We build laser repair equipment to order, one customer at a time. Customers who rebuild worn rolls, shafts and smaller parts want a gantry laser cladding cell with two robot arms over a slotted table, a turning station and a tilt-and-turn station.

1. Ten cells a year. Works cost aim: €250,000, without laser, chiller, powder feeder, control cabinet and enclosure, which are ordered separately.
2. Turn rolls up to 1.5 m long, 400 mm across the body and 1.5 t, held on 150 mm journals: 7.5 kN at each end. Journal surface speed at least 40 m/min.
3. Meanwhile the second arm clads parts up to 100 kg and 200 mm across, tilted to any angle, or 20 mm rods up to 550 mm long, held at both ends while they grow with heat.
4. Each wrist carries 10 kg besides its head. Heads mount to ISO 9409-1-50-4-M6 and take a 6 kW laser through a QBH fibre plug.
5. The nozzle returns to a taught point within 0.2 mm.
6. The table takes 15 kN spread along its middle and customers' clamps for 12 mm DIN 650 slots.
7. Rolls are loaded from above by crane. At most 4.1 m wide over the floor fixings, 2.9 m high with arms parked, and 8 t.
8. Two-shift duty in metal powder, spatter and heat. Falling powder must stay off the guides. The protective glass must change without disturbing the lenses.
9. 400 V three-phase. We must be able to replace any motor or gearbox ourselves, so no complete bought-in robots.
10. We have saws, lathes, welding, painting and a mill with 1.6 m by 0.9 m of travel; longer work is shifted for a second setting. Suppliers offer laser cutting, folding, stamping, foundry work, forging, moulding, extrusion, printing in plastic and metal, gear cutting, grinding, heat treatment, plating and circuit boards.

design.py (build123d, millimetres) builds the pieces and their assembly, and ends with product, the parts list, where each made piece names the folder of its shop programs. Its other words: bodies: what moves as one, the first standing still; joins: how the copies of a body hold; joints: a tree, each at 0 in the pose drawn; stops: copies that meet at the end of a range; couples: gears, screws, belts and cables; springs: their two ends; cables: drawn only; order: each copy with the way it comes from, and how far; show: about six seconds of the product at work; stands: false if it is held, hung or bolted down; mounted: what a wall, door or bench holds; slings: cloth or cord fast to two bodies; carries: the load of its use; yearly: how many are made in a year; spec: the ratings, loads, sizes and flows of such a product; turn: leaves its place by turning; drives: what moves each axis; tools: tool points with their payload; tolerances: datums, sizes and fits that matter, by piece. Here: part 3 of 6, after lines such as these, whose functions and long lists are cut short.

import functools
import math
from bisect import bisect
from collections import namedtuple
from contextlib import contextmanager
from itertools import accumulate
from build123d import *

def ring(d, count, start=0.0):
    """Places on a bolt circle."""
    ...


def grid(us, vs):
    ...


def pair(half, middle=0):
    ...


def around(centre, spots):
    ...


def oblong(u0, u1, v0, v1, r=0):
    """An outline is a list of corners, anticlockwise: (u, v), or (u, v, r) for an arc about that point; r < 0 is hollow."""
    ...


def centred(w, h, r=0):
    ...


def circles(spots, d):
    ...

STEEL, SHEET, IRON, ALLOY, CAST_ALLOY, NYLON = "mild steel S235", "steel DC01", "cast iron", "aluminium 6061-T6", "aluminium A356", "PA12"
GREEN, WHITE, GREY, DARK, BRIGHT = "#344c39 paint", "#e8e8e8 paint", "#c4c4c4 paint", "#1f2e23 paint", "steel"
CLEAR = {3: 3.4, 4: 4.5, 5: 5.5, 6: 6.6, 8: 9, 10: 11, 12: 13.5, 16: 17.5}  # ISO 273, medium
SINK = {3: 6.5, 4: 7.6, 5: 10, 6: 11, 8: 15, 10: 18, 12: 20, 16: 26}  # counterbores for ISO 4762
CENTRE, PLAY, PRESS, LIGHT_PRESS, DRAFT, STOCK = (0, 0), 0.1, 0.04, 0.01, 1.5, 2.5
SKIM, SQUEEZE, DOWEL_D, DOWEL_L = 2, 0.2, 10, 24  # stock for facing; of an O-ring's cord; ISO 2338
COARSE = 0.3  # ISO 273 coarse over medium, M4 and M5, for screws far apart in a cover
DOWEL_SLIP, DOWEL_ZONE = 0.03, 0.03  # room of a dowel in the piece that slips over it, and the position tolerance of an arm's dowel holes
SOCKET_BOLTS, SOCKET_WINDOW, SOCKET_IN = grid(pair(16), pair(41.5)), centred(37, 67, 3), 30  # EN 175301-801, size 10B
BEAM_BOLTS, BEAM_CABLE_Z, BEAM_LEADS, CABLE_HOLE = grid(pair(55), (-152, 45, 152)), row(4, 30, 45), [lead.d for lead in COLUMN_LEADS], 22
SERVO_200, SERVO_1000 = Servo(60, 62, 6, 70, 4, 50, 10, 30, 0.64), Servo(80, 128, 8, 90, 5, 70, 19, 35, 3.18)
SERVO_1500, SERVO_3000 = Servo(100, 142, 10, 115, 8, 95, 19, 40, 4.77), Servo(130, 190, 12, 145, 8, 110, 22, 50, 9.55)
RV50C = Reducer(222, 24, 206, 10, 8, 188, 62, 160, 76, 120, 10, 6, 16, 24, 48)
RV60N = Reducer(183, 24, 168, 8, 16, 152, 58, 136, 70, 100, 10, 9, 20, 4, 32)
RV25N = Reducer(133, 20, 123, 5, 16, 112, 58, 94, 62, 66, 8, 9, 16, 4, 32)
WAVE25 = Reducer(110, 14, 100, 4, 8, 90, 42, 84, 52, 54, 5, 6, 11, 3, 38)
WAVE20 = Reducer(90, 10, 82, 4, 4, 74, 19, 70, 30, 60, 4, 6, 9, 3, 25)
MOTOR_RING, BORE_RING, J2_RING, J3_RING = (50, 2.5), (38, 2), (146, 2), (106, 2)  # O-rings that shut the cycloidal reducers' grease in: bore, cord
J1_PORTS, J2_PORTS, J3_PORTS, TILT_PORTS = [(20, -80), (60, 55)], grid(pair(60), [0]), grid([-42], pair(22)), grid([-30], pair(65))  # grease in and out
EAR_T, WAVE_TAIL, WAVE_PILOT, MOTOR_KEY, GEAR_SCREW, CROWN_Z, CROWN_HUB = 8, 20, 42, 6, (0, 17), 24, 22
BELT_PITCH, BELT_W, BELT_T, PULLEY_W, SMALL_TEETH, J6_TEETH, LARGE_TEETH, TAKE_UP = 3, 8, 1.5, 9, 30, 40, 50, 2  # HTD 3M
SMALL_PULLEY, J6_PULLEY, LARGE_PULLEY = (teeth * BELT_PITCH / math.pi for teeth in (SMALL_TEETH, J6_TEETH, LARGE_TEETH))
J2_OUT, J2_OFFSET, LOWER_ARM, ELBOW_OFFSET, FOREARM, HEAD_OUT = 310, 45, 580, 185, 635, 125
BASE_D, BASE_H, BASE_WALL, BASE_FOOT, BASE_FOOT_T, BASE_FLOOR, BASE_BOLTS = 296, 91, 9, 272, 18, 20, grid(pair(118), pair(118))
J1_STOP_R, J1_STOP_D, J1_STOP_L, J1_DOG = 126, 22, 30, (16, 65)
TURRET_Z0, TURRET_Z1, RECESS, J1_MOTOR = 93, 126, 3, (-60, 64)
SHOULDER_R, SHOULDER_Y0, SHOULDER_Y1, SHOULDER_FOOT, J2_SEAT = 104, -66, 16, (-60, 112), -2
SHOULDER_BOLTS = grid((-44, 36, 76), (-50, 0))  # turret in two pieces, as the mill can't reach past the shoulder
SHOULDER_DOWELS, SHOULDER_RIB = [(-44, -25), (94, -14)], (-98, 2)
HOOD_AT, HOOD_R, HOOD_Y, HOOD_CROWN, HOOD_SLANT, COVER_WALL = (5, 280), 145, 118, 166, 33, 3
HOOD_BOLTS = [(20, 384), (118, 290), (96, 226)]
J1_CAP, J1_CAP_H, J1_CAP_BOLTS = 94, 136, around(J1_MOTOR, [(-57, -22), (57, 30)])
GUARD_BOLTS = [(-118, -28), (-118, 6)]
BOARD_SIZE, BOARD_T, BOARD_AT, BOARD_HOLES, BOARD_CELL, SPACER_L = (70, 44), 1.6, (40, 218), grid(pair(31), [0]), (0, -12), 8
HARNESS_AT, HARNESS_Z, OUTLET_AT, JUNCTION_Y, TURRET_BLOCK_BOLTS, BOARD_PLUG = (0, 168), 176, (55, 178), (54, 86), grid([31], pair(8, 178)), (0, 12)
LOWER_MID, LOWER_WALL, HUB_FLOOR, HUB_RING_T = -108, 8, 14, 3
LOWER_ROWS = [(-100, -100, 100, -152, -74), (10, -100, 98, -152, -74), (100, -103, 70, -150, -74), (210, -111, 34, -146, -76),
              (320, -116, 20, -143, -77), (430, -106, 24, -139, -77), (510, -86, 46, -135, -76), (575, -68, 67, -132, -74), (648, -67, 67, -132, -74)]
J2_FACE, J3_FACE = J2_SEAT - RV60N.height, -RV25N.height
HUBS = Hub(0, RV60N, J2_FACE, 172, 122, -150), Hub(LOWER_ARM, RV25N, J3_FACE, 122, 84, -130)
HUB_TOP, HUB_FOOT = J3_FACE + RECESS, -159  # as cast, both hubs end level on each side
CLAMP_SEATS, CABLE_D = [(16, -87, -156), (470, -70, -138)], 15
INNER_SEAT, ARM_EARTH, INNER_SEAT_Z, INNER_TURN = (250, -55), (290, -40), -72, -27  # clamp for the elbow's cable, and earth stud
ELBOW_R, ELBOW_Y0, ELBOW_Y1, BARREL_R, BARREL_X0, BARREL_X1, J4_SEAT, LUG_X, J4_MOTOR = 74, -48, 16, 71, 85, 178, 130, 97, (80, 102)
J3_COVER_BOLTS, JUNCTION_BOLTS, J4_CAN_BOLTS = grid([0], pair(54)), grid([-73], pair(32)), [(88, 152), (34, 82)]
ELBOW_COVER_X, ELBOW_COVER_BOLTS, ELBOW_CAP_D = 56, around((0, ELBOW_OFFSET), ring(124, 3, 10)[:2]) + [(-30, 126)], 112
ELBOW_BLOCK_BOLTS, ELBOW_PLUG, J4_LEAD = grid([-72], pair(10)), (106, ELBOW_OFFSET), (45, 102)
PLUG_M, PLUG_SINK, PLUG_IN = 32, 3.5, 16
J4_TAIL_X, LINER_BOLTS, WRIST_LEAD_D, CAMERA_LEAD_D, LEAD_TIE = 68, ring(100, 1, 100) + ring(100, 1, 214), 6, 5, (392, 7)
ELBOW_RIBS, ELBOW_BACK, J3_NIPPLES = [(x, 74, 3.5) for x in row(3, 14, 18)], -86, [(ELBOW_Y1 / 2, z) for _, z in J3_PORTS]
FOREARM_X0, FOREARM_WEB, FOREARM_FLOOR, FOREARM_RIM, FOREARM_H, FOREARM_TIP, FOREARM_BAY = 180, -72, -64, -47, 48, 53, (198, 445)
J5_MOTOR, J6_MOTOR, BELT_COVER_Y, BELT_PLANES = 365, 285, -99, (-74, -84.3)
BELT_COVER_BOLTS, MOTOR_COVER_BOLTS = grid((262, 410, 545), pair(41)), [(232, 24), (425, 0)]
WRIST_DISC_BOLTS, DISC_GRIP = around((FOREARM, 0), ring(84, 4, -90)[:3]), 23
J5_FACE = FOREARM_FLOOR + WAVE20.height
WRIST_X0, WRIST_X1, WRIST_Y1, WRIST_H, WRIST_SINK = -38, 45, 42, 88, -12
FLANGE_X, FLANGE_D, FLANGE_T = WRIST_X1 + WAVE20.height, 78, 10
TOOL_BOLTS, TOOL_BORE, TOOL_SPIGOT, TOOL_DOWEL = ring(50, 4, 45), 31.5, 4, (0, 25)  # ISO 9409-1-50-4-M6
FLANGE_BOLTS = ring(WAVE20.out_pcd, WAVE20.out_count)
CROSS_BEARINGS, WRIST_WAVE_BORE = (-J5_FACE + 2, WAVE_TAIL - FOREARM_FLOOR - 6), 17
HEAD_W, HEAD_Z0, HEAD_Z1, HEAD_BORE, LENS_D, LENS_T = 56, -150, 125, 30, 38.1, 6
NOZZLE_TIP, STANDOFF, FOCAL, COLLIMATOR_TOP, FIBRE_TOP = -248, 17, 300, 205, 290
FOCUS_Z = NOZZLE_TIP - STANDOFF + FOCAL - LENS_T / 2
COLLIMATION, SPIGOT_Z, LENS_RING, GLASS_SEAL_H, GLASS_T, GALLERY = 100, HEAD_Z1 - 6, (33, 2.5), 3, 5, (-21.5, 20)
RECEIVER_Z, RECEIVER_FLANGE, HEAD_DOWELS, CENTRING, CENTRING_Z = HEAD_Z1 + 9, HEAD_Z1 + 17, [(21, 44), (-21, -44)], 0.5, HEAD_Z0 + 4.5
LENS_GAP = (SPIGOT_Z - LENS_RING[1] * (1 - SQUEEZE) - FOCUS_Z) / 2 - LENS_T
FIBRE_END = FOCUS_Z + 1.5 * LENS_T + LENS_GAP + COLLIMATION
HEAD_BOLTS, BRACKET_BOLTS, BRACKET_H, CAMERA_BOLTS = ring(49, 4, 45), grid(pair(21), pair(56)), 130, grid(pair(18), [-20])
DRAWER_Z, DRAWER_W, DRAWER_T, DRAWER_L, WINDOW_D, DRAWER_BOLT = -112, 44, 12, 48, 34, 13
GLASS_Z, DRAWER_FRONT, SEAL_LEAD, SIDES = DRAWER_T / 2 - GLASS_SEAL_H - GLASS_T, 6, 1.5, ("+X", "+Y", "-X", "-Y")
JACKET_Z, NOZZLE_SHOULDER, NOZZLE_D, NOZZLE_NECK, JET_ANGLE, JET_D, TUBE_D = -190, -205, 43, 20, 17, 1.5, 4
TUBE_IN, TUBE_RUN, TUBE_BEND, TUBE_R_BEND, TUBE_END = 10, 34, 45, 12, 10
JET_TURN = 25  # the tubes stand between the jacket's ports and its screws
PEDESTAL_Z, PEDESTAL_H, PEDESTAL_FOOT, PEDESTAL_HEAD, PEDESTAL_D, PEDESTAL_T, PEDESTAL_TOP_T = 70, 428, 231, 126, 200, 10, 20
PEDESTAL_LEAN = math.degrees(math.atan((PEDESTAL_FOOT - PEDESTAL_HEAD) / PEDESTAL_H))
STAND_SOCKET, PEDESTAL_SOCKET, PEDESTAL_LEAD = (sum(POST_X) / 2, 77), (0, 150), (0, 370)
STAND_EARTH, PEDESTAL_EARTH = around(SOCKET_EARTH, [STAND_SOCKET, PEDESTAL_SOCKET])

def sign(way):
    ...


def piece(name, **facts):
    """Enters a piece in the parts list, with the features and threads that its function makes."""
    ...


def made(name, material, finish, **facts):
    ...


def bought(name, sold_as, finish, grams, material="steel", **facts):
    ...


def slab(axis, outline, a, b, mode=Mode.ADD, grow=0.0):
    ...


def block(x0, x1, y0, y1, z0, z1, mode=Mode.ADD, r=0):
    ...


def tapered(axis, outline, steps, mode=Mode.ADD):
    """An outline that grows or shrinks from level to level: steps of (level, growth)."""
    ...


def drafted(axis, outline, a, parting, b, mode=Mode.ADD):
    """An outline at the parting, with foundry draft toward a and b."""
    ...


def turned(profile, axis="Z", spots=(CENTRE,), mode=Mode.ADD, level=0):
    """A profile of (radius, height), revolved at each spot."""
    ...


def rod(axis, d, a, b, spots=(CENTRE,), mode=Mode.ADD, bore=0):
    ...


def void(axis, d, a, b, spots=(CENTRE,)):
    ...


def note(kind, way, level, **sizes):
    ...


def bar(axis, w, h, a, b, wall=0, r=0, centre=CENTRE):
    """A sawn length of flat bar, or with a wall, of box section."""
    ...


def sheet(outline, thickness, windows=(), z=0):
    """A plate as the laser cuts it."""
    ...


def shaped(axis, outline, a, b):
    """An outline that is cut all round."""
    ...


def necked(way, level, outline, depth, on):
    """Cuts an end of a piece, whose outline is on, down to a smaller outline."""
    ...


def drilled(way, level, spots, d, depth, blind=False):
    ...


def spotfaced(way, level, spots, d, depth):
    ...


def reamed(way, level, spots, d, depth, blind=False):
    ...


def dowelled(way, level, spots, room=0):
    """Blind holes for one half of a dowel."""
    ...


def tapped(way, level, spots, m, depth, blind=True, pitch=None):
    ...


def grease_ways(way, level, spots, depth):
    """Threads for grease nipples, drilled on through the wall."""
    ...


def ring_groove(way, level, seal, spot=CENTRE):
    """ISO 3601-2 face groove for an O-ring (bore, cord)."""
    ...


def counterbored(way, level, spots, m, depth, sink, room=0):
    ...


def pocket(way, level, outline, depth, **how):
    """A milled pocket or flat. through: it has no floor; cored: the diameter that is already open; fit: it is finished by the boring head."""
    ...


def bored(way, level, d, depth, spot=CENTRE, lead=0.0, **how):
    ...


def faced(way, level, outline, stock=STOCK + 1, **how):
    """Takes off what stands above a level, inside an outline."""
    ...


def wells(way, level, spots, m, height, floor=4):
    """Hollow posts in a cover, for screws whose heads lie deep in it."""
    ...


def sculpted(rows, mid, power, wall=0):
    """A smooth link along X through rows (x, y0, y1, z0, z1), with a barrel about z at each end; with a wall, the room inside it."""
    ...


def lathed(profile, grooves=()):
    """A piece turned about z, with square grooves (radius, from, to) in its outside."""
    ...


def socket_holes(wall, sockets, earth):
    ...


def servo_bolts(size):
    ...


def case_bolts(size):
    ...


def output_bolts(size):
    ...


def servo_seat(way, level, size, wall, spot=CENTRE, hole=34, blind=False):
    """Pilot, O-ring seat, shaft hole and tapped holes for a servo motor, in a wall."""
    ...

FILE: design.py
@made("Turret plate", ALLOY, WHITE)
def make_turret_plate():
    r, seat = BASE_D / 2, TURRET_Z0 + RECESS
    with BuildPart() as plate:
        lathed([(RV50C.hollow / 2, seat), (RV50C.od / 2, seat), (RV50C.od / 2, TURRET_Z0 + 0.5), (RV50C.od / 2 + 0.5, TURRET_Z0), (r - 1, TURRET_Z0), (r, TURRET_Z0 + 1),
                (r, TURRET_Z1 - 14), (r - 3, TURRET_Z1 - 11), (r - 3, TURRET_Z1 - 5), (r - 8, TURRET_Z1), (RV50C.hollow / 2 + 2, TURRET_Z1), (RV50C.hollow / 2, TURRET_Z1 - 2)])
        tapped("-Z", seat, case_bolts(RV50C), RV50C.m, 19)
        counterbored("-Z", seat, SHOULDER_BOLTS, 12, TURRET_Z1 - seat, 13)
        tapped("-Z", TURRET_Z0, [(J1_STOP_R, 0)], 16, 20)
        dowelled("+Z", TURRET_Z1, SHOULDER_DOWELS)
        drilled("+Z", TURRET_Z1, J1_PORTS, 12, TURRET_Z1 - seat)  # to the reducer's grease nipples
        servo_seat("+Z", TURRET_Z1, SERVO_1000, TURRET_Z1 - seat, J1_MOTOR, blind=True)
        tapped("+Z", TURRET_Z1, J1_CAP_BOLTS + GUARD_BOLTS, 5, 10)
    return plate.part


@bought("J1 stop", "stop pin M16, head 22 x 30 with urethane sleeve and hexagon socket", "blackened steel", 90)
def make_j1_stop():
    with BuildPart() as stop:
        turned([(0, -17), (8, -17), (8, 0), (J1_STOP_D / 2, 0), (J1_STOP_D / 2, J1_STOP_L - 1), (J1_STOP_D / 2 - 1, J1_STOP_L), (0, J1_STOP_L)])
        slab("Z", ring(9.2, 6), J1_STOP_L - 8, J1_STOP_L, Mode.SUBTRACT)
        note("thread", "+Z", 0, spots=[CENTRE], m=16, depth=17, male=True)
    return stop.part


J2_AT = (J2_OFFSET, J2_OUT)
SHOULDER_OUTLINE = [(SHOULDER_FOOT[0] + 5, TURRET_Z1 + 0.5, 5), (SHOULDER_FOOT[1] - 5, TURRET_Z1 + 0.5, 5), (*J2_AT, SHOULDER_R + 1)]


@functools.cache
def shoulder_casting():
    top = SHOULDER_Y1 + STOCK
    with BuildPart() as casting:
        drafted("Y", SHOULDER_OUTLINE, SHOULDER_Y0, top, top)
        drafted("Y", [(*J2_AT, RV60N.od / 2 - STOCK)], SHOULDER_Y0, SHOULDER_Y0, J2_SEAT - STOCK, Mode.SUBTRACT)
        fillet(casting.edges().filter_by_position(Axis.Y, *pair(PLAY, J2_SEAT - STOCK)), 3)
        drafted("Y", oblong(-46, 102, TURRET_Z1 + 36, J2_OUT - SHOULDER_R - 2, 14), SHOULDER_Y0, SHOULDER_Y0, J2_SEAT, Mode.SUBTRACT)
        fillet(casting.edges().filter_by_position(Axis.Y, *pair(PLAY, J2_SEAT)), 4)
        drafted("Y", oblong(80, 150, *pair(13, OUTLET_AT[1]), 6), SHOULDER_Y0, SHOULDER_Y0, -28, Mode.SUBTRACT)  # lets the elbow's cable out
        drafted("Y", [(SHOULDER_RIB[0] + 5, TURRET_Z1 + 0.5, 5), (-50, TURRET_Z1 + 0.5, 5), (-50, TURRET_Z1 + 110, 5)], SHOULDER_RIB[1], top, top)  # gusset
    return casting.part

@made("Shoulder", CAST_ALLOY, WHITE)
def make_shoulder():
    casting, wall = shoulder_casting(), SHOULDER_Y1 - J2_SEAT
    with BuildPart() as shoulder:
        add(casting)
        faced("+Y", SHOULDER_Y1, oblong(SHOULDER_RIB[0] - 5, 155, TURRET_Z1 - 10, J2_OUT + 110), whole=True)
        servo_seat("+Y", SHOULDER_Y1, SERVO_1500, wall + STOCK, J2_AT)
        tapped("+Y", SHOULDER_Y1, around(J2_AT, case_bolts(RV60N)), RV60N.m, wall + STOCK, blind=False)
        grease_ways("+Y", SHOULDER_Y1, around(J2_AT, J2_PORTS), wall + STOCK)
        tapped("+Y", SHOULDER_Y1, HOOD_BOLTS, 5, 10)
        tapped("+Y", SHOULDER_Y1, around(BOARD_AT, BOARD_HOLES), 3, 8)
        tapped("+Y", SHOULDER_Y1, TURRET_BLOCK_BOLTS, 4, 10)
        bored("+Y", SHOULDER_Y1, 40, wall + 6, HARNESS_AT)  # cable ways into and out of the hood
        drilled("+Y", SHOULDER_Y1, [OUTLET_AT], 22, wall)
        bored("-Y", SHOULDER_Y0, RV60N.od, J2_SEAT - SHOULDER_Y0, J2_AT, cast=STOCK)
        faced("-Z", TURRET_Z1, oblong(SHOULDER_RIB[0] - 5, 125, SHOULDER_Y0 - 5, SHOULDER_Y1 + 5), 5, whole=True)
        tapped("-Z", TURRET_Z1, SHOULDER_BOLTS, 12, 26)
        dowelled("-Z", TURRET_Z1, SHOULDER_DOWELS, DOWEL_SLIP)
        bored("-Z", TURRET_Z1, 40, 42, (0, -14))  # cable way from J1
    return shoulder.part


@made("Turret hood", NYLON, GREEN)
def make_turret_hood():
    slope, top = math.tan(math.radians(HOOD_SLANT)), HOOD_CROWN

    def drum(less):
        with BuildPart() as solid:
            with BuildSketch(Plane((HOOD_AT[0], 0, HOOD_AT[1]))):
                with BuildLine():
                    Polyline((0, top - less), (0, -40), (HOOD_R - less, -40), (HOOD_R - less, HOOD_Y - 30))
                    Spline((HOOD_R - less, HOOD_Y - 30), (HOOD_R - 14 - less, HOOD_Y + 16), (HOOD_R - 62, top - less), tangents=((0, 1), (-1, 0)))
                    Line((HOOD_R - 62, top - less), (0, top - less))
                make_face()
            revolve(axis=Axis((HOOD_AT[0], 0, HOOD_AT[1]), (0, 1, 0)))
            rise = less * math.hypot(1, slope) - 9
            slab("Z", [(-200, 200 * slope + rise), (-200, -200), (200, -200), (200, rise - 200 * slope)], 0, 500, Mode.SUBTRACT)
        return solid.part

    outer, inner = drum(0), drum(COVER_WALL)
    with BuildPart() as hood:
        add(outer)
        add(inner, mode=Mode.SUBTRACT)
        wells("+Y", SHOULDER_Y1, HOOD_BOLTS, 5, top)
        add(outer, mode=Mode.INTERSECT)
        slab("Y", SHOULDER_OUTLINE, -80, SHOULDER_Y1, Mode.SUBTRACT, grow=1.5)
        block(80, 200, -80, SHOULDER_Y1, 0, J2_OUT + 60, Mode.SUBTRACT)
        block(*pair(J1_CAP / 2 + 1, J1_MOTOR[0]), -80, J1_MOTOR[1] + J1_CAP / 2 + 1, TURRET_Z1, TURRET_Z1 + J1_CAP_H + 1, Mode.SUBTRACT, 18)
        void("Y", 28, SHOULDER_Y1, 60, [(-69, 327)])  # for the forearm's cable
    return hood.part


@made("J1 motor cap", NYLON, WHITE)
def make_j1_motor_cap():
    outline = around(J1_MOTOR, centred(J1_CAP, J1_CAP, 20))
    with BuildPart() as cap:
        tapered("Z", outline, [(0, 0), (J1_CAP_H - 6, 0), (J1_CAP_H - 2, -1.5), (J1_CAP_H, -5)])
        slab("Z", [(*s, 9) for s in J1_CAP_BOLTS], 0, 4)
        slab("Z", outline, 0, J1_CAP_H - 5, Mode.SUBTRACT, -COVER_WALL)
        void("Z", CLEAR[5], 0, 4, J1_CAP_BOLTS)
        void("X", 14, J1_MOTOR[0], 0, [(J1_MOTOR[1] - 4, J1_CAP_H - 19)])
    return cap.part


@made("Cable guard", NYLON, GREEN)
def make_cable_guard():
    with BuildPart() as guard:
        slab("Z", [(-134, -36, 6), (-106, -36, 6), (-112, 10, 4), (-128, 18, 4), (-140, 18, 6)], 0, 34)
        counterbored("+Z", 34, GUARD_BOLTS, 5, 34, 30)
    return guard.part


@bought("Turret junction", "servo harness distribution block, 500 V 16 A, seven keyed sockets", "black plastic", 110, "PA6")
def make_turret_junction():
    (under, over), (x, z) = JUNCTION_Y, (TURRET_BLOCK_BOLTS[0][0], OUTLET_AT[1])
    with BuildPart() as junction:
        slab("Y", oblong(-11, 66, *pair(14, z), 3), under, over)
        slab("Y", oblong(*pair(9, x), *pair(14, z), 3), SHOULDER_Y1, under)
        counterbored("+Y", over, TURRET_BLOCK_BOLTS, 4, over - SHOULDER_Y1, over - SHOULDER_Y1 - 8)
    return junction.part


@made("Encoder board", "FR4", "green plastic")
def make_encoder_board():
    with BuildPart() as board:
        slab("Z", centred(*BOARD_SIZE), 0, BOARD_T)
        void("Z", 3.2, 0, BOARD_T, BOARD_HOLES)
        void("Z", 2.6, 0, BOARD_T, around(BOARD_CELL, [(-23.25, 6), (23.25, -6)]))  # for the cell holder's rivets
    return board.part


@bought("Board spacer", "nylon spacer 3.2 x 6 x 8", "white plastic", 0.2, "PA6")
def make_board_spacer():
    with BuildPart() as spacer:
        rod("Z", 6, 0, SPACER_L, bore=3.2)
    return spacer.part


# ================================================================ arm: lower arm (x from J2 to J3, z along both)
@functools.cache
def lower_arm_body():
    skin = sculpted(LOWER_ROWS, LOWER_MID, 4.5)
    with BuildPart() as body:
        add(skin)
        for hub in HUBS:
            drafted("Z", [(hub.at, 0, hub.boss / 2)], LOWER_MID + 4, LOWER_MID + 4, HUB_TOP)
            drafted("Z", [(hub.at, 0, hub.mouth / 2 + 9)], HUB_FOOT, LOWER_MID - 4, LOWER_MID - 4)
        for x, y, z in CLAMP_SEATS:
            drafted("Z", [(x, y, 11)], z - STOCK, LOWER_MID - 4, LOWER_MID - 4)
        for spot in (INNER_SEAT, ARM_EARTH):
            drafted("Z", [(*spot, 11)], LOWER_MID + 4, LOWER_MID + 4, INNER_SEAT_Z + STOCK)
    return body.part


@functools.cache
def lower_arm_room():
    inside = sculpted(LOWER_ROWS, LOWER_MID, 4, LOWER_WALL)
    with BuildPart() as room:
        add(inside)
        for hub in HUBS:
            void("Z", hub.boss + 40, hub.face - HUB_FLOOR - STOCK, 0, [(hub.at, 0)])
            rod("Z", hub.mouth - 2 * STOCK, HUB_FOOT - 30, LOWER_MID, [(hub.at, 0)])
        for x, y, z in CLAMP_SEATS:
            void("Z", 20, z, z + 18, [(x, y)])
    return room.part


@made("Lower arm", CAST_ALLOY, WHITE)
def make_lower_arm():
    body, room = lower_arm_body(), lower_arm_room()
    with BuildPart() as arm:
        add(body)
        add(room, mode=Mode.SUBTRACT)
        bored("+Z", HUB_TOP, RV60N.body + 2, J3_FACE - J2_FACE)  # a lip round the reducer's seal
        for hub in HUBS:
            spot, floor = (hub.at, 0), hub.face - HUB_FLOOR
            bored("+Z", hub.face + RECESS, hub.reducer.out, RECESS, spot)
            drilled("+Z", hub.face, around(spot, output_bolts(hub.reducer)), CLEAR[hub.reducer.out_m], HUB_FLOOR + STOCK)
            tapped("+Z", hub.face, [spot], 5, HUB_FLOOR + STOCK, blind=False)
            faced("-Z", hub.rim, [(*spot, hub.mouth / 2 + 15)], hub.rim - HUB_FOOT, cored=hub.mouth - 10)
            bored("-Z", hub.rim, hub.mouth, floor - hub.rim, spot, cast=STOCK)
        for x, y, z in CLAMP_SEATS:
            faced("-Z", z, [(x, y, 14)], 6)
            tapped("-Z", z, [(x, y)], 5, 10)
        for spot, m in ((INNER_SEAT, 5), (ARM_EARTH, 6)):
            faced("+Z", INNER_SEAT_Z, [(*spot, 14)])
            tapped("+Z", INNER_SEAT_Z, [spot], m, 14, blind=False)
    return arm.part


def hub_ring(hub):
    size = hub.reducer
    with BuildPart() as washer:  # spreads the load of the hub's nine screws over the casting
        sheet([(0, 0, hub.mouth / 2 - 1)], HUB_RING_T, circles([CENTRE], 2 * size.out_pcd - hub.mouth) + circles(output_bolts(size), CLEAR[size.out_m]))
    return washer.part


@made("J2 hub ring", "structural steel S355", "blackened steel")
def make_j2_hub_ring():
    return hub_ring(HUBS[0])


@made("J3 hub ring", "structural steel S355", "blackened steel")
def make_j3_hub_ring():
    return hub_ring(HUBS[1])


def hub_cap(hub, crown, dimple):
    """A shallow cone over a hub's mouth, z outward from its rim, on one screw in a dimple."""
    r, post = hub.mouth / 2 + 14, hub.rim - hub.face + HUB_FLOOR
    with BuildPart() as cap:
        turned([(CLEAR[5] / 2, post), (8, post), (8, crown - 8), (dimple + 2, crown - 8), (dimple + 4, crown - 3), (hub.mouth / 2 - 4, 1), (hub.mouth / 2 - 4, -4),
                (hub.mouth / 2 - 1, -4), (hub.mouth / 2 - 0.3, -3), (hub.mouth / 2 - 0.3, 0), (r, 0), (r, 2), (r - 5, 4.5), (dimple + 6, crown), (dimple, crown),
                (dimple - 1, crown - 5), (5.3, crown - 5), (5.3, post + 4), (CLEAR[5] / 2, post + 4)])
    return cap.part


@made("Shoulder cap", NYLON, WHITE)
def make_shoulder_cap():
    return hub_cap(HUBS[0], 7, 7)


@made("Elbow cap", NYLON, WHITE)
def make_elbow_cap():
    return hub_cap(HUBS[1], 11, 19)


CLAMP_EYE, CLAMP_H = (-17, 11), 12


@made("Cable clamp", NYLON, GREY)
def make_cable_clamp():
    with BuildPart() as clamp:  # the cable runs along x; the clip opens at its slit, and its screw shuts it on the sheath
        rod("Z", 18, 0, CLAMP_H)
        slab("X", [(-6, 2, 2), (-6, CLAMP_H - 2, 2), (*CLAMP_EYE, CABLE_D / 2 + 2)], -8, 8)
        void("X", CABLE_D - 0.2, -9, 9, [CLAMP_EYE])
        block(-10, 10, CLAMP_EYE[0], 10, *pair(0.3, CLAMP_H / 2 + 1), Mode.SUBTRACT)
        counterbored("+Z", 20, [CENTRE], 5, 20, 20 - CLAMP_H)
    return clamp.part


@bought("Dust seal", "V-ring dust seal for a 112 shaft, NBR", "#232b25 rubber", 40, "rubber NBR")
def make_dust_seal():
    r = RV25N.body / 2 - 1.5  # stretched onto the reducer's case
    with BuildPart() as seal:
        lip = ELBOW_Y0 - HUB_TOP + 1.3  # free length: it bears on the lower arm's hub
        turned([(r, 0), (65, 0), (65, 6), (58, 8), (59, lip), (57.5, lip), (56.5, 8), (r, 8)])
    return seal.part


# ================================================================ arm: elbow (y along J3, x along J4)
J4_AT = (0, ELBOW_OFFSET)
BELT_CASE = [(*J4_MOTOR, 46), (*J4_AT, BARREL_R), (-30, 110, 17), (14, 73, -20)]


@functools.cache
def elbow_body():
    back, front, top = BARREL_X0 - STOCK, BARREL_X1 + STOCK, ELBOW_Y1 + STOCK
    with BuildPart() as body:
        drafted("Y", [(0, 0, ELBOW_R), (160, 128, 8), (160, 170, 8), (94, 170, 8), (76, 82, -6), (50, 66, 10)], ELBOW_Y0, 0, ELBOW_Y1 - 2)
        drafted("Y", [(0, 0, ELBOW_R - 2), (ELBOW_BACK + 14, 34, 14), (ELBOW_BACK + 14, -34, 14)], 0, 0, top)
        for rib in ELBOW_RIBS:
            drafted("Y", [rib], -26, 0, 6)
        with BuildPart(mode=Mode.PRIVATE) as barrel:
            turned([(0, back - 2), (BARREL_R, back - 2), (BARREL_R, BARREL_X1 - 32), (BARREL_R - 2, BARREL_X1 - 29), (BARREL_R - 3, BARREL_X1 - 14),
                    (BARREL_R - 8, front + 2), (0, front + 2)], "X", [J4_AT])
            slab("Z", [(back - 1.5, 0), (back + 1.5, -130), (front - 1.5, -130), (front + 1.5, 0), (front - 1.5, 130), (back + 1.5, 130)], 0, 300, Mode.INTERSECT)
        add(barrel.part)
        with BuildPart(mode=Mode.PRIVATE) as lug:
            slab("X", [(0, 54), (*J4_MOTOR, 46), (*J4_AT, BARREL_R - 1)], back - 2, LUG_X + 6)
            slab("Z", [(back - 1.5, 0), (LUG_X + 5, 0), (LUG_X + 1.5, 130), (back + 1.5, 130)], 0, 300, Mode.INTERSECT)
        add(lug.part)
        drafted("Y", [(0, 0, RV25N.od / 2 - STOCK)], ELBOW_Y0, ELBOW_Y0, -STOCK, Mode.SUBTRACT)
        drafted("Y", [(84, 30, 8), (130, 100, 8), (106, 100, 8), (78, 46, 8)], ELBOW_Y0, ELBOW_Y0, -4, Mode.SUBTRACT)
    return body.part


@functools.cache
def elbow_room():
    with BuildPart() as room:
        r = WAVE25.od / 2 - STOCK
        turned([(0, BARREL_X0 - 30), (42, BARREL_X0 - 30), (42, J4_SEAT + STOCK), (r, J4_SEAT + STOCK), (r, BARREL_X1 + 35), (0, BARREL_X1 + 35)], "X", [J4_AT])
    return room.part


@made("Elbow", CAST_ALLOY, WHITE)
def make_elbow():
    body, room = elbow_body(), elbow_room()
    with BuildPart() as elbow:
        add(body)
        add(room, mode=Mode.SUBTRACT)
        bored("-Y", ELBOW_Y0, RV25N.od, -ELBOW_Y0, cast=STOCK)
        spotfaced("-Y", -BARREL_R, [ELBOW_PLUG], 40, PLUG_SINK)
        tapped("-Y", PLUG_SINK - BARREL_R, [ELBOW_PLUG], PLUG_M, 30, blind=False, pitch=1.5)
        drilled("-Y", 0, J3_PORTS, 5, ELBOW_Y1 / 2 + 2, blind=True)
        tapped("-X", ELBOW_BACK, J3_NIPPLES, 6, 8)
        drilled("-X", ELBOW_BACK, J3_NIPPLES, 5, J3_PORTS[0][0] - ELBOW_BACK, blind=True)
        faced("+Y", ELBOW_Y1, [(0, 0, ELBOW_R), (-74, 36, 16), (-74, -36, 16)])
        servo_seat("+Y", ELBOW_Y1, SERVO_1000, ELBOW_Y1)
        tapped("+Y", ELBOW_Y1, case_bolts(RV25N), RV25N.m, ELBOW_Y1, blind=False)
        tapped("+Y", ELBOW_Y1, J3_COVER_BOLTS + JUNCTION_BOLTS + ELBOW_BLOCK_BOLTS, 5, 10)
        faced("+X", BARREL_X1, [(*J4_AT, BARREL_R + 6)], 5, cored=90)
        bored("+X", BARREL_X1, WAVE25.od, BARREL_X1 - J4_SEAT, J4_AT, lead=0.5, cored=80)
        tapped("+X", J4_SEAT, around(J4_AT, case_bolts(WAVE25)), WAVE25.m, 8)
        faced("+X", LUG_X, [(*J4_MOTOR, 44), (*J4_CAN_BOLTS[0], 11), (*J4_CAN_BOLTS[1], 11)], 6)
        faced("+X", LUG_X, [(*J4_MOTOR, 44)], 6)
        for outline in (BELT_CASE[:2], BELT_CASE[1:3] + [(14, 104, 17)]):
            faced("-X", BARREL_X0, [(u, v, r + 2) for u, v, r in outline], 5)
        bored("-X", BARREL_X0, SERVO_200.pilot + TAKE_UP, LUG_X - BARREL_X0, J4_MOTOR, through=True)
        drilled("-X", BARREL_X0, around(J4_MOTOR, servo_bolts(SERVO_200)), CLEAR[4] + TAKE_UP, LUG_X - BARREL_X0)
        tapped("-X", BARREL_X0, J4_CAN_BOLTS, 4, LUG_X - BARREL_X0, blind=False)
        tapped("-X", BARREL_X0, ELBOW_COVER_BOLTS + around(J4_AT, LINER_BOLTS), 4, 10)
        drilled("-X", BARREL_X0, [J4_LEAD], 11, LUG_X - BARREL_X0)
    return elbow.part


@bought("Elbow plug", "hybrid bulkhead connector M32 x 1.5, keyed: 10 power contacts 500 V 8 A, and 28 screened signal contacts behind a barrier", "nickel", 90, "brass")
def make_elbow_plug():
    with BuildPart() as plug:
        rod("Z", PLUG_M, -PLUG_IN, 0)
        slab("Z", ring(39.3, 6), 0, 4.5)
        note("thread", "+Z", 0, spots=[CENTRE], m=PLUG_M, pitch=1.5, depth=PLUG_IN, male=True)
    return plug.part


@made("J4 liner", NYLON, DARK)
def make_j4_liner():
    back, end, skirt = J4_TAIL_X - 3, J4_SEAT + WAVE25.height - 1, J4_SEAT - 2
    with BuildPart() as liner:  # stands still, and keeps the leads off the pulley and the fast hollow shaft
        turned([(12, back + 1), (13, back), (27.5, back), (28.5, back + 1), (28.5, skirt), (27, skirt), (27, back + 1.5), (13.5, back + 1.5), (13.5, end), (12, end)], "X")
        slab("X", [(-30, -30), (30, -30), (30, 36)], back + 1.5, skirt, Mode.SUBTRACT)  # open toward the belt
        rod("X", 27, back + 1, end, bore=24)
        for y, z in LINER_BOLTS:
            slab("X", [(y, z, 6), (0.63 * y, 0.63 * z, 4)], BARREL_X0 - 3, BARREL_X0)
        void("X", CLEAR[4], BARREL_X0 - 3, BARREL_X0, LINER_BOLTS)
    return liner.part


@bought("Elbow junction", "servo lead coupling block, 500 V 16 A, two keyed sockets", "black plastic", 22, "PA6")
def make_elbow_junction():
    with BuildPart() as junction:
        slab("Y", oblong(-79, -49, -18, 18, 3), 0, 18)
        counterbored("+Y", 18, ELBOW_BLOCK_BOLTS, 5, 18, 14)
    return junction.part


LEAD_WINDOW = oblong(20, 39.5, 6, 32, 4)


@made("J3 motor cover", NYLON, WHITE)
def make_j3_motor_cover():
    outline, height = centred(90, 90, 12), SERVO_1000.length + 5
    with BuildPart() as cover:
        tapered("Y", outline, [(0, 0), (height - 2, 0), (height, -2)])
        slab("Y", [(*s, 9) for s in J3_COVER_BOLTS], 0, 4)
        slab("Y", outline, 0, height - COVER_WALL, Mode.SUBTRACT, -COVER_WALL)
        void("Y", CLEAR[5], 0, 4, J3_COVER_BOLTS)
        slab("X", LEAD_WINDOW, -50, 0, Mode.SUBTRACT)
    return cover.part


@made("Junction cover", NYLON, GREEN)
def make_junction_cover():
    outline, height = oblong(-85, -45.5, -46, 46, 12), 44
    with BuildPart() as cover:
        tapered("Y", outline, [(0, 0), (height - 4, 0), (height, -4)])
        slab("Y", outline, 0, height - 4, Mode.SUBTRACT, -COVER_WALL)
        wells("+Y", 0, JUNCTION_BOLTS, 5, height - 2)
        slab("X", LEAD_WINDOW, -60, -40, Mode.SUBTRACT)
        void("Z", CABLE_D + 1.4, -50, -30, [(-57, 10)])
        slab("X", oblong(16, 28, -22, 22, 4), -86, -84, Mode.SUBTRACT)
    return cover.part


@made("J4 motor can", NYLON, WHITE)
def make_j4_motor_can():
    height = SERVO_200.length + 8
    with BuildPart() as can:
        turned([(0, 0), (42.5, 0), (42.5, height - 2), (40.5, height), (0, height)], "X", [J4_MOTOR])
        for spot in J4_CAN_BOLTS:
            slab("X", [(*spot, 7), (*J4_MOTOR, 14)], 0, 4)
        void("X", 81, 0, height - COVER_WALL, [J4_MOTOR])
        void("X", CLEAR[4], 0, 4, J4_CAN_BOLTS)
    return can.part


@made("Elbow cover", NYLON, WHITE)
def make_elbow_cover():
    with BuildPart() as cover:
        tapered("X", BELT_CASE, [(ELBOW_COVER_X + 6, -4), (ELBOW_COVER_X + 10, 0), (BARREL_X0, 0)])
        turned([(0, ELBOW_COVER_X), (BARREL_R - 6, ELBOW_COVER_X), (BARREL_R - 1, ELBOW_COVER_X + 5), (BARREL_R - 1, BARREL_X0), (0, BARREL_X0)], "X", [J4_AT])
        slab("X", oblong(-42, 30, ELBOW_OFFSET + 40, ELBOW_OFFSET + 90, 14), ELBOW_COVER_X + 8, BARREL_X0)  # plug bay
        slab("X", BELT_CASE, ELBOW_COVER_X + 9.5, BARREL_X0, Mode.SUBTRACT, -COVER_WALL)
        slab("X", oblong(-39, 27, ELBOW_OFFSET + 40, ELBOW_OFFSET + 87, 11), ELBOW_COVER_X + 11, BARREL_X0 - COVER_WALL, Mode.SUBTRACT)
        wells("-X", BARREL_X0, ELBOW_COVER_BOLTS, 4, 22)
        void("X", ELBOW_CAP_D + 0.4, ELBOW_COVER_X, ELBOW_COVER_X + 6, [J4_AT])
        void("X", 84, ELBOW_COVER_X, BARREL_X0, [J4_AT])
    return cover.part


@made("Hose funnel", NYLON, GREEN)
def make_hose_funnel():
    r = ELBOW_CAP_D / 2
    with BuildPart() as funnel:  # z outward from its seat
        turned([(12, 8), (37, 8), (39, 5), (39, -3), (41.8, -3), (41.8, 0), (r, 0), (r, 11), (r - 2, 13), (r - 12, 13), (r - 16, 10.5), (30, 10.5), (28, 13), (25, 13), (22, 10), (12, 10)])
    return funnel.part


def pulley(d, bore, nose=0):
    with BuildPart() as wheel:
        rod("Z", d, 0, PULLEY_W, bore=bore)
        if nose:
            rod("Z", bore + 2.4, -nose, 0, bore=bore)
    return wheel.part


def belt(d0, d1, centres):
    with BuildPart() as loop:
        wheels = [(0, 0, d0 / 2), (centres, 0, d1 / 2)]
        slab("Z", wheels, *pair(BELT_W / 2, PULLEY_W / 2), grow=BELT_T)
        slab("Z", wheels, 0, PULLEY_W, Mode.SUBTRACT)
    return loop.part


@bought("Small pulley", "HTD 3M timing pulley, 30 teeth, clamp hub, bore 10", "aluminium", 15, "aluminium")
def make_small_pulley():
    return pulley(SMALL_PULLEY, SERVO_200.shaft)


@bought("J4 pulley", "HTD 3M timing pulley, 50 teeth, clamp hub, bore 38", "aluminium", 18, "aluminium")
def make_j4_pulley():
    return pulley(LARGE_PULLEY, WAVE25.hollow - PLAY)


@bought("J5 pulley", "HTD 3M timing pulley, 50 teeth, clamp hub, bore 25", "aluminium", 32, "aluminium")
def make_j5_pulley():
    return pulley(LARGE_PULLEY, WAVE20.hollow - PLAY)


@bought("J6 pulley", "HTD 3M timing pulley, 40 teeth, clamp hub, bore 10", "aluminium", 26, "aluminium")
def make_j6_pulley():
    return pulley(J6_PULLEY, SERVO_200.shaft, -BELT_PLANES[1] - CROSS_BEARINGS[1] - 5)  # its hub bears on the bearing's inner ring


NUT_BAR_HALF, NUT_BAR_T = servo_bolts(SERVO_200)[0][0], 5


@made("Nut bar", STEEL, "blackened steel")
def make_nut_bar():
    with BuildPart() as nuts:  # takes two screws of a belt motor, which slides in wide holes to tension its belt
        bar("X", 10, NUT_BAR_T, -29, 29, centre=(0, NUT_BAR_T / 2))
        tapped("+Z", NUT_BAR_T, grid(pair(NUT_BAR_HALF), [0]), 4, NUT_BAR_T, blind=False)
    return nuts.part


@bought("J4 belt", "HTD timing belt 351-3M", "black rubber", 8, "rubber")
def make_j4_belt():
    return belt(SMALL_PULLEY, LARGE_PULLEY, math.dist(J4_MOTOR, J4_AT))


@bought("J5 belt", "HTD timing belt 660-3M", "black rubber", 15, "rubber")
def make_j5_belt():
    return belt(SMALL_PULLEY, LARGE_PULLEY, FOREARM - J5_MOTOR)


@bought("J6 belt", "HTD timing belt 804-3M", "black rubber", 18, "rubber")
def make_j6_belt():
    return belt(SMALL_PULLEY, J6_PULLEY, FOREARM - J6_MOTOR)


# ================================================================ arm: forearm (x along J4, y along J5)
J5_AT = (FOREARM, 0)
FOREARM_TOP = [(690, FOREARM_RIM), (465, FOREARM_RIM), (405, 0), (204, 0)]


def forearm_outline(x0, root, r=6):
    return [(x0 + r, r - root, r), (260, -FOREARM_H - 200, -200), (590, -FOREARM_H - 40, -40), (*J5_AT, FOREARM_TIP),
            (590, FOREARM_H + 40, -40), (260, FOREARM_H + 200, -200), (x0 + r, root - r, r)]


@functools.cache
def forearm_casting():
    back, root = FOREARM_WEB, 60
    with BuildPart() as casting:
        drafted("Y", forearm_outline(FOREARM_X0 - 5.5, root), back, back, root)
        slab("Z", [(160, back), (690, back), *FOREARM_TOP, (202, root), (160, root)], -80, 80, Mode.INTERSECT)
        slab("X", [(back, -80), (0, 0, root - 4), (back, 80)], 160, 700, Mode.INTERSECT)
        drafted("Y", oblong(FOREARM_BAY[0] + 7, 578, *pair(FOREARM_H - 12), 12), FOREARM_FLOOR + STOCK, 1, 1, Mode.SUBTRACT)
        drafted("Y", [(*J5_AT, WAVE20.od / 2 - STOCK)], FOREARM_FLOOR + STOCK, FOREARM_RIM, FOREARM_RIM, Mode.SUBTRACT)
        fillet(casting.edges().filter_by_position(Axis.Y, *pair(PLAY, FOREARM_FLOOR + STOCK)), 3)
    return casting.part


@made("Forearm", CAST_ALLOY, WHITE)
def make_forearm():
    casting, web = forearm_casting(), FOREARM_FLOOR - FOREARM_WEB
    with BuildPart() as forearm:
        add(casting)
        motors = [s for x in (J5_MOTOR, J6_MOTOR) for s in around((x, 0), servo_bolts(SERVO_200))]
        drilled("-Y", FOREARM_WEB, motors, CLEAR[4] + TAKE_UP, web)
        tapped("-Y", FOREARM_WEB, around(J5_AT, case_bolts(WAVE20)) + MOTOR_COVER_BOLTS + WRIST_DISC_BOLTS, 4, web, blind=False)
        tapped("-Y", FOREARM_WEB, BELT_COVER_BOLTS, 4, 10)
        pocket("+Y", 56, oblong(*FOREARM_BAY, *pair(FOREARM_H - 10), 10.5), 56 - FOREARM_FLOOR, cast=STOCK)
        bored("+Y", FOREARM_RIM, WAVE20.od + 1, FOREARM_RIM - FOREARM_FLOOR, J5_AT, cast=STOCK)
        for x, d in ((J5_MOTOR, SERVO_200.pilot + TAKE_UP), (J6_MOTOR, SERVO_200.pilot + TAKE_UP), (FOREARM, WAVE_PILOT)):
            bored("+Y", FOREARM_FLOOR, d, web, (x, 0), through=True)
        faced("-X", FOREARM_X0, oblong(-80, 62, -64, 64), 6, whole=True)
        bored("-X", FOREARM_X0, WAVE25.out, 2)
        drilled("-X", FOREARM_X0 + 2, output_bolts(WAVE25), CLEAR[WAVE25.out_m], FOREARM_BAY[0] - FOREARM_X0)
        drilled("-X", FOREARM_X0 + 2, [CENTRE], 25, FOREARM_BAY[0] - FOREARM_X0)
    return forearm.part


@made("Belt cover", NYLON, WHITE)
def make_belt_cover():
    outline, face = forearm_outline(194, 54, 14), BELT_COVER_Y
    ramp = lambda shift: [(190 + shift, FOREARM_WEB), (190 + shift, face - 10), (282 + shift, face - 10)]
    with BuildPart() as room:
        slab("Y", [(250, 0, 33), (*J5_AT, 35)], FOREARM_WEB, face + COVER_WALL)
        slab("Z", ramp(8), -70, 70, Mode.SUBTRACT)
    with BuildPart() as cover:
        tapered("Y", outline, [(face, -11), (face + 9, 0), (FOREARM_WEB, 0)])
        turned([(0, face - 5), (FOREARM_TIP - 6, face - 5), (FOREARM_TIP - 1, face), (FOREARM_TIP - 1, FOREARM_WEB), (0, FOREARM_WEB)], "Y", [J5_AT])
        slab("Z", ramp(0), -70, 70, Mode.SUBTRACT)
        add(room.part, mode=Mode.SUBTRACT)
        counterbored("-Y", face, BELT_COVER_BOLTS, 4, FOREARM_WEB - face, FOREARM_WEB - face - 17, COARSE)
        counterbored("-Y", face - 5, WRIST_DISC_BOLTS, 4, FOREARM_WEB - face + 5, FOREARM_WEB - face + 5 - DISC_GRIP, COARSE)
    return cover.part


@made("Forearm lid", NYLON, WHITE)
def make_forearm_lid():
    under = [(584, FOREARM_RIM + 0.3)] + [(x + 0.3, y + 0.3) for x, y in FOREARM_TOP[1:]]
    over = [(x + (k in (1, 2)), y + 2.5) for k, (x, y) in enumerate(under)]
    with BuildPart() as lid:
        slab("Z", under[::-1] + over, *pair(FOREARM_H - 3))
        wells("+Y", FOREARM_FLOOR, MOTOR_COVER_BOLTS, 4, 70)
        slab("Z", over[::-1] + [(584, 20), (204.3, 20)], -50, 50, Mode.SUBTRACT)
        void("Y", 184, FOREARM_RIM, 0, [J5_AT])
        x, y = LEAD_TIE
        slab("X", [(1.5, -6), (y, 0, 5), (1.5, 6)], *pair(5, x))  # clips the camera's lead behind its service loop
        void("X", CAMERA_LEAD_D, *pair(5, x), [(y, 0)])
        block(*pair(5, x), y, y + 6, *pair(1.8), Mode.SUBTRACT)
    return lid.part


# ================================================================ arm: wrist (y along J5, x along J6)
WRIST_BOLTS = [s for s in output_bolts(WAVE20) if abs(s[1]) > 1]


@made("Wrist", ALLOY, WHITE)
def make_wrist():
    near, half = J5_FACE - 2, WRIST_H / 2
    with BuildPart() as wrist:
        shaped("X", [(near + 4, 4 - half, 4), (WRIST_Y1 - 26, 26 - half, 26), (WRIST_Y1 - 26, half - 26, 26), (near + 4, half - 4, 4)], WRIST_X0, WRIST_X1)
        bored("+X", WRIST_X1, WAVE_PILOT, WRIST_X1 - WRIST_X0, lead=0.5, through=True, fit=True)
        tapped("+X", WRIST_X1, case_bolts(WAVE20), WAVE20.m, 12)
        bored("-Y", near, WAVE20.out, 2)
        bored("-Y", J5_FACE, 40, 28)
        drilled("-Y", J5_FACE, WRIST_BOLTS, CLEAR[4], WRIST_SINK - J5_FACE)
        spotfaced("+Y", WRIST_Y1, WRIST_BOLTS, SINK[4], WRIST_Y1 - WRIST_SINK)
    return wrist.part


@made("Wrist liner", NYLON, DARK)
def make_wrist_liner():
    r = WAVE_PILOT / 2 - 0.1
    with BuildPart() as liner:  # z into the wrist
        turned([(r - 1.5, -1.5), (r + 3, -1.5), (r + 3, 0), (r, 0), (r, 16), (7.8, 17), (7.8, 105), (6.5, 105), (6.5, 15), (r - 3, 13)])
    return liner.part


MITRE = "spiral bevel gear set for an open gearbox, 1:1, clamp hubs"


@bought("Mitre pinion", MITRE, BRIGHT, 45)
def make_mitre_pinion():
    with BuildPart() as gear:  # pitch cone, its apex at the origin; teeth left off
        turned([(5, 14.2), (14, 14.2), (19, 19.2), (19, 21), (10.5, 21), (10.5, 34.7), (6.2, 34.7), (6.2, 36), (5, 36)])
    return gear.part


@bought("Mitre wheel", MITRE, BRIGHT, 70)
def make_mitre_wheel():
    r = (WAVE20.hollow - PLAY) / 2
    with BuildPart() as gear:
        turned([(9.5, 14.2), (14, 14.2), (19, 19.2), (19, 21), (17, 21), (17, 38), (r, 38), (r, WRIST_X1 - WAVE_TAIL), (9.5, WRIST_X1 - WAVE_TAIL)])
    return gear.part


@made("Cross shaft", "steel C45", "blackened steel")
def make_cross_shaft():
    end, (inner, outer) = PULLEY_W - BELT_PLANES[1], CROSS_BEARINGS
    with BuildPart() as shaft:  # z from the wrist's centre
        lathed([(0, 15), (4.5, 15), (5, 15.5), (5, inner + 5), (6.2, inner + 5), (6.2, outer), (5, outer), (5, end - 0.5), (4.5, end), (0, end)])
    return shaft.part


@piece("Ball bearing inner", bought="BEARING 6800")
def make_ball_bearing_inner():
    with BuildPart() as race:
        rod("Z", 12.9, 0, 5, bore=10)
    return race.part


@piece("Ball bearing outer", bought="BEARING 6800")
def make_ball_bearing_outer():
    with BuildPart() as race:
        rod("Z", 19, 0, 5, bore=13)
    return race.part


@made("Tool flange", "stainless steel 304", BRIGHT)
def make_tool_flange():
    r = FLANGE_D / 2
    with BuildPart() as flange:
        lathed([(TOOL_BORE / 2, 0), (WAVE20.out / 2, 0), (WAVE20.out / 2, -2), (r, -2), (r, FLANGE_T - 1), (r - 1, FLANGE_T), (TOOL_BORE / 2 + 0.5, FLANGE_T), (TOOL_BORE / 2, FLANGE_T - 0.5)])
        counterbored("+Z", FLANGE_T, FLANGE_BOLTS, 4, FLANGE_T, 5)
        tapped("+Z", FLANGE_T, TOOL_BOLTS, 6, FLANGE_T, blind=False)
        reamed("+Z", FLANGE_T, [TOOL_DOWEL], 6, FLANGE_T)
    return flange.part


@piece("Dowel", bought="ISO2338 6x16")
def make_dowel():
    return dowel(6, 16)


# ================================================================ cladding head
HEAD_BRACKET_T = HEAD_OUT - HEAD_W / 2 - FLANGE_X - FLANGE_T


@made("Head bracket", ALLOY, DARK)
def make_head_bracket():
    with BuildPart() as bracket:
        outline = centred(HEAD_W + 8, BRACKET_H, 6)
        shaped("Z", outline, -TOOL_SPIGOT, HEAD_BRACKET_T)
        necked("-Z", -TOOL_SPIGOT, [(0, 0, TOOL_BORE / 2 - LIGHT_PRESS)], TOOL_SPIGOT, outline)  # centres it in the ISO 9409-1 bore
        counterbored("+Z", HEAD_BRACKET_T, TOOL_BOLTS, 6, HEAD_BRACKET_T, 8)
        drilled("+Z", HEAD_BRACKET_T, BRACKET_BOLTS, CLEAR[5], HEAD_BRACKET_T)
        reamed("+Z", HEAD_BRACKET_T, [TOOL_DOWEL, *HEAD_DOWELS], 6 + DOWEL_SLIP, HEAD_BRACKET_T)
        drilled("+Z", HEAD_BRACKET_T, [CENTRE], 20, HEAD_BRACKET_T + TOOL_SPIGOT)
        pocket("+Z", HEAD_BRACKET_T, [(0, 0, 5.5), (HEAD_W / 2 + 8, 0, 5.5)], 7)  # for the camera's lead
    return bracket.part

@made("Head body", ALLOY, DARK)
def make_head_body():
    half = HEAD_W / 2
    with BuildPart() as body:
        bar("Z", HEAD_W, HEAD_W, HEAD_Z0, HEAD_Z1, r=3)
        bored("+Z", HEAD_Z1, LENS_D + PLAY, HEAD_Z1 - FOCUS_Z, lead=0.5, fit=True)
        tapped("+Z", HEAD_Z1, HEAD_BOLTS, 3, 10)
        spotfaced("-Z", HEAD_Z0, [CENTRE], HEAD_BORE, FOCUS_Z - HEAD_Z0 + 1)
        tapped("-Z", HEAD_Z0, HEAD_BOLTS, 3, 10)
        tapped("-X", -half, BRACKET_BOLTS, 5, 10)
        reamed("-X", -half, HEAD_DOWELS, 6, 8, blind=True)
        slot = around((0, DRAWER_Z), centred(DRAWER_W, DRAWER_T, 5.5))
        pocket("+X", half, slot, DRAWER_L)
        tapered("X", slot, [(half, SEAL_LEAD * math.tan(math.radians(30))), (half - SEAL_LEAD, 0)], Mode.SUBTRACT)  # leads the drawer's seal in
        note("lead-in", "+X", half, outline=slot, depth=SEAL_LEAD, angle=60)
        for way in SIDES:  # four set screws centre the nozzle on the beam
            tapped(way, sign(way) * half, [(0, CENTRING_Z)], 4, half - HEAD_BORE / 2 + 0.5, blind=False)
        tapped("+X", half, CAMERA_BOLTS + [(0, DRAWER_Z + DRAWER_BOLT)], 4, 8)
        drilled("+X", half, [(0, -8)], 12, half)  # the camera's view of the pool
        for way in ("+Y", "-Y"):  # cooling water passes under the lenses
            tapped(way, sign(way) * half, [GALLERY], 5, 7)
            drilled(way, sign(way) * half, [GALLERY], 4, half)
    return body.part


@made("Collimator", ALLOY, "aluminium")
def make_collimator():
    r, spigot = LENS_D / 2, SPIGOT_Z
    with BuildPart() as tube:
        lathed([(15, spigot), (r - 0.5, spigot), (r, spigot + 0.5), (r, HEAD_Z1), (HEAD_W / 2, HEAD_Z1), (HEAD_W / 2, RECEIVER_Z), (17, RECEIVER_Z), (17, RECEIVER_Z + 3.5),
                (16.5, RECEIVER_Z + 4), (15, RECEIVER_Z + 4)])
        drilled("-Z", HEAD_Z1, HEAD_BOLTS, CLEAR[3], RECEIVER_Z - HEAD_Z1)
    return tube.part


QBH = "QBH fibre coupling, 6 kW: water-cooled plug, and receiver with bayonet locking ring, dust seal and interlock contacts"


@bought("Fibre receiver", QBH, "aluminium", 190, "aluminium")
def make_fibre_receiver():
    with BuildPart() as receiver:
        turned([(17.02, RECEIVER_Z), (HEAD_W / 2, RECEIVER_Z), (HEAD_W / 2, RECEIVER_FLANGE), (19, RECEIVER_FLANGE), (19, COLLIMATOR_TOP - 2), (17, COLLIMATOR_TOP), (8.5, COLLIMATOR_TOP),
                (7.95, COLLIMATOR_TOP - 0.5), (7.95, COLLIMATOR_TOP - 30), (15, COLLIMATOR_TOP - 30), (15, RECEIVER_Z + 4.5), (17.02, RECEIVER_Z + 4.5)])
        rod("Z", 40, COLLIMATOR_TOP - 21, COLLIMATOR_TOP - 20, mode=Mode.SUBTRACT, bore=36)  # under the locking ring
        ring_groove("-Z", RECEIVER_Z, BORE_RING)
        drilled("+Z", RECEIVER_FLANGE, HEAD_BOLTS, CLEAR[3], RECEIVER_FLANGE - RECEIVER_Z)
    return receiver.part


@bought("Fibre plug", QBH, "chrome", 220, "stainless steel")
def make_fibre_plug():
    tip = FIBRE_END - COLLIMATOR_TOP
    with BuildPart() as plug:
        turned([(0, tip), (7.5, tip), (7.95, tip + 0.5), (7.95, 0), (10.5, 0), (10.5, FIBRE_TOP - COLLIMATOR_TOP), (0, FIBRE_TOP - COLLIMATOR_TOP)])
    return plug.part


def optic(d, thickness):
    with BuildPart() as glass:
        rod("Z", d, 0, thickness)
    return glass.part


@bought("Collimating lens", "fused silica lens 38.1, f 100, coated for 900 to 1100 nm", "clear", 14, "glass")
def make_collimating_lens():
    return optic(LENS_D, LENS_T)


@bought("Focus lens", "fused silica lens 38.1, f 300, coated for 900 to 1100 nm", "clear", 14, "glass")
def make_focus_lens():
    return optic(LENS_D, LENS_T)


@bought("Cover glass", "fused silica protective window 34 x 5", "clear", 10, "glass")
def make_cover_glass():
    return optic(WINDOW_D, GLASS_T)


def o_ring(bore, cord):
    with BuildPart() as seal:
        Torus((bore + cord) / 2, cord / 2)
    return seal.part


@bought("Lens O-ring", "O-ring 33 x 2.5, FKM", "black rubber", 1, "rubber FKM")
def make_lens_o_ring():
    return o_ring(*LENS_RING)


@bought("Glass seal", "profile seal for a 34 protective window, FKM with PTFE-coated lip", "black rubber", 1.5, "rubber FKM")
def make_glass_seal():
    r, lip = WINDOW_D / 2 + 0.35, GLASS_SEAL_H + 0.4
    with BuildPart() as seal:  # its rim grips in the drawer, and only its sloping lip stands proud
        turned([(14.5, 0), (r, 0), (r, lip - 1), (16, lip), (15.4, lip), (14.5, lip - 0.7)])
    return seal.part


@bought("Drawer knob", "DIN 464 knurled thumb screw M4 x 6", "blackened steel", 7)
def make_drawer_knob():
    with BuildPart() as knob:
        turned([(0, -6), (2, -6), (2, 0), (4, 0), (4, 6), (8, 6), (8, 9.5), (0, 9.5)])
        note("thread", "+Z", 0, spots=[CENTRE], m=4, depth=6, male=True)
    return knob.part


@piece("Washer M3", bought="ISO7089 M3")
def make_washer_m3():
    with BuildPart() as washer:
        rod("Z", 7, 0, 0.5, bore=3.2)
    return washer.part


@made("Lens spacer", ALLOY, "black anodised aluminium")
def make_lens_spacer():
    with BuildPart() as spacer:
        lathed([(16, 0), (18.5, 0), (19, 0.5), (19, LENS_GAP - 0.5), (18.5, LENS_GAP), (16, LENS_GAP)])
    return spacer.part


@made("Window drawer", ALLOY, "#1f2e23 anodised aluminium")
def make_window_drawer():
    front, top, beam = oblong(-25, 25, -10, DRAWER_BOLT + 7, 4), (DRAWER_T - PLAY) / 2, (0, DRAWER_FRONT + HEAD_W / 2)
    with BuildPart() as drawer:  # z into the head, y up its axis
        shaped("Z", front, 0, DRAWER_FRONT + DRAWER_L - 1)
        necked("+Z", DRAWER_FRONT + DRAWER_L - 1, centred(DRAWER_W - 0.4, 2 * top, 5.5), DRAWER_L - 1, front)
        bored("+Y", top, WINDOW_D + 0.4, top - GLASS_Z, beam)
        bored("+Y", GLASS_Z, WINDOW_D - 6, top + GLASS_Z, beam, through=True)
        drilled("-Z", 0, [(0, DRAWER_BOLT)], CLEAR[4], DRAWER_FRONT)
        tapped("-Z", 0, [CENTRE], 4, 8)  # for the knob
    return drawer.part


@bought("Pool camera", "melt pool camera module with pick-off mirror, 24 V 3 W, GigE", "#161b17 plastic", 380, "aluminium")
def make_pool_camera():
    half = HEAD_W / 2
    with BuildPart() as camera:
        block(half, half + 44, -25, 25, -30, 4, r=3)
        block(half + 4, half + 38, -19, 19, 4, 84, r=4)
        rod("Z", 12, 84, 124, [(half + 18, 0)])
        rod("X", 11, 12, half, [(0, -8)])  # its mirror stands at the rim of the laser beam
        counterbored("+X", half + 44, CAMERA_BOLTS, 4, 44, 38)
    return camera.part


WATER_Z, GAS_Z = -180, -163


@made("Nozzle jacket", "brass C360", "nickel")
def make_nozzle_jacket():
    r = HEAD_BORE / 2 - CENTRING
    with BuildPart() as jacket:
        lathed([(NOZZLE_NECK / 2, JACKET_Z), (15, JACKET_Z), (16, JACKET_Z + 1), (16, HEAD_Z0 - 8), (HEAD_W / 2, HEAD_Z0 - 8), (HEAD_W / 2, HEAD_Z0), (r, HEAD_Z0), (r, HEAD_Z0 + 7.5),
                (r - 0.5, HEAD_Z0 + 8), (7, HEAD_Z0 + 8), (7, GAS_Z - 5), (NOZZLE_NECK / 2, GAS_Z - 5)])
        drilled("+Z", HEAD_Z0, HEAD_BOLTS, 3 + 2 * CENTRING, 8)
        for way, z, wall in (("+Y", WATER_Z, 6), ("-Y", WATER_Z, 6), ("+X", GAS_Z, 9)):  # cooling water in and out, and shielding gas
            spotfaced(way, sign(way) * 16, [(0, z)], 9, 1)  # for the fitting's gasket
            tapped(way, sign(way) * 15, [(0, z)], 5, wall, blind=False)
    return jacket.part


JET_FOCUS = NOZZLE_TIP - STANDOFF
JET_MOUTH = (NOZZLE_SHOULDER - JET_FOCUS) / math.cos(math.radians(JET_ANGLE))
JETS = [Pos(0, 0, JET_FOCUS) * Rot(0, 0, JET_TURN + 90 * k) * Rot(0, JET_ANGLE, 0) for k in range(4)]
JET_STEPS = [(TUBE_D + PLAY, TUBE_IN), (2.5, 28), (JET_D, 48)]  # diameter and depth from the mouth


@made("Nozzle", "copper", "nickel")
def make_nozzle():
    r = (NOZZLE_NECK - PLAY) / 2
    with BuildPart() as nozzle:
        lathed([(3.75, NOZZLE_TIP), (8, NOZZLE_TIP), (NOZZLE_D / 2, NOZZLE_SHOULDER - 4), (NOZZLE_D / 2, NOZZLE_SHOULDER - 1.5), (12, NOZZLE_SHOULDER + 2), (12, JACKET_Z), (r, JACKET_Z),
                (r, GAS_Z - 6), (r - 0.5, GAS_Z - 5.5), (6, GAS_Z - 5.5), (6, NOZZLE_SHOULDER), (3.75, NOZZLE_SHOULDER - 1.35)], grooves=[(7.5, WATER_Z - 5, WATER_Z + 5)])
        for d, depth in JET_STEPS:
            tip = d / 2 / math.tan(math.radians(59))
            channel = Solid.revolve(Face(Wire.make_polygon([(0, 0, 2), (d / 2, 0, 2), (d / 2, 0, -depth), (0, 0, -depth - tip)])), 360, Axis.Z)
            add([channel.moved(jet * Pos(0, 0, JET_MOUTH)) for jet in JETS], mode=Mode.SUBTRACT)
    return nozzle.part


@made("Powder tube", "stainless steel 304", "chrome")
def make_powder_tube():
    with BuildPart() as tube:
        with BuildLine(Plane.XZ):
            run = Line((0, 0), (0, TUBE_RUN))
            bend = JernArc(run @ 1, run % 1, TUBE_R_BEND, -TUBE_BEND)
            Line(bend @ 1, bend @ 1 + (bend % 1) * TUBE_END)
        with BuildSketch():
            Circle(TUBE_D / 2)
            Circle(TUBE_D / 2 - 0.8, mode=Mode.SUBTRACT)
        sweep()
    return tube.part


# ================================================================ headstock and tailstock
LEAN = math.tan(math.radians(PEDESTAL_LEAN))
PEDESTAL_INSIDE = PEDESTAL_D - 2 * PEDESTAL_T
FACE_H, FACE_HEAD = PEDESTAL_H - SKIM, PEDESTAL_HEAD + SKIM * LEAN  # the top stands proud of the faces, and is cut after welding
PEDESTAL_OUTLINE = [(-PEDESTAL_FOOT, 0), (PEDESTAL_FOOT, 0), (FACE_HEAD, FACE_H), (-FACE_HEAD, FACE_H)]
FLANK_L, PEDESTAL_SEAT = (PEDESTAL_H - PEDESTAL_TOP_T) * math.hypot(1, LEAN), (PEDESTAL_TOP_T - SKIM) / 2


@made("Pedestal face", STEEL, GREEN)
def make_pedestal_face():
    with BuildPart() as face:
        sheet(PEDESTAL_OUTLINE, PEDESTAL_T)
    return face.part


@made("Pedestal back", STEEL, GREEN)
def make_pedestal_back():
    with BuildPart() as back:  # takes the spindle motor's socket and lead
        sheet(PEDESTAL_OUTLINE, PEDESTAL_T, [around(PEDESTAL_SOCKET, SOCKET_WINDOW), *circles([PEDESTAL_LEAD], CABLE_HOLE)])
        socket_holes(PEDESTAL_T, [PEDESTAL_SOCKET], PEDESTAL_EARTH)
    return back.part
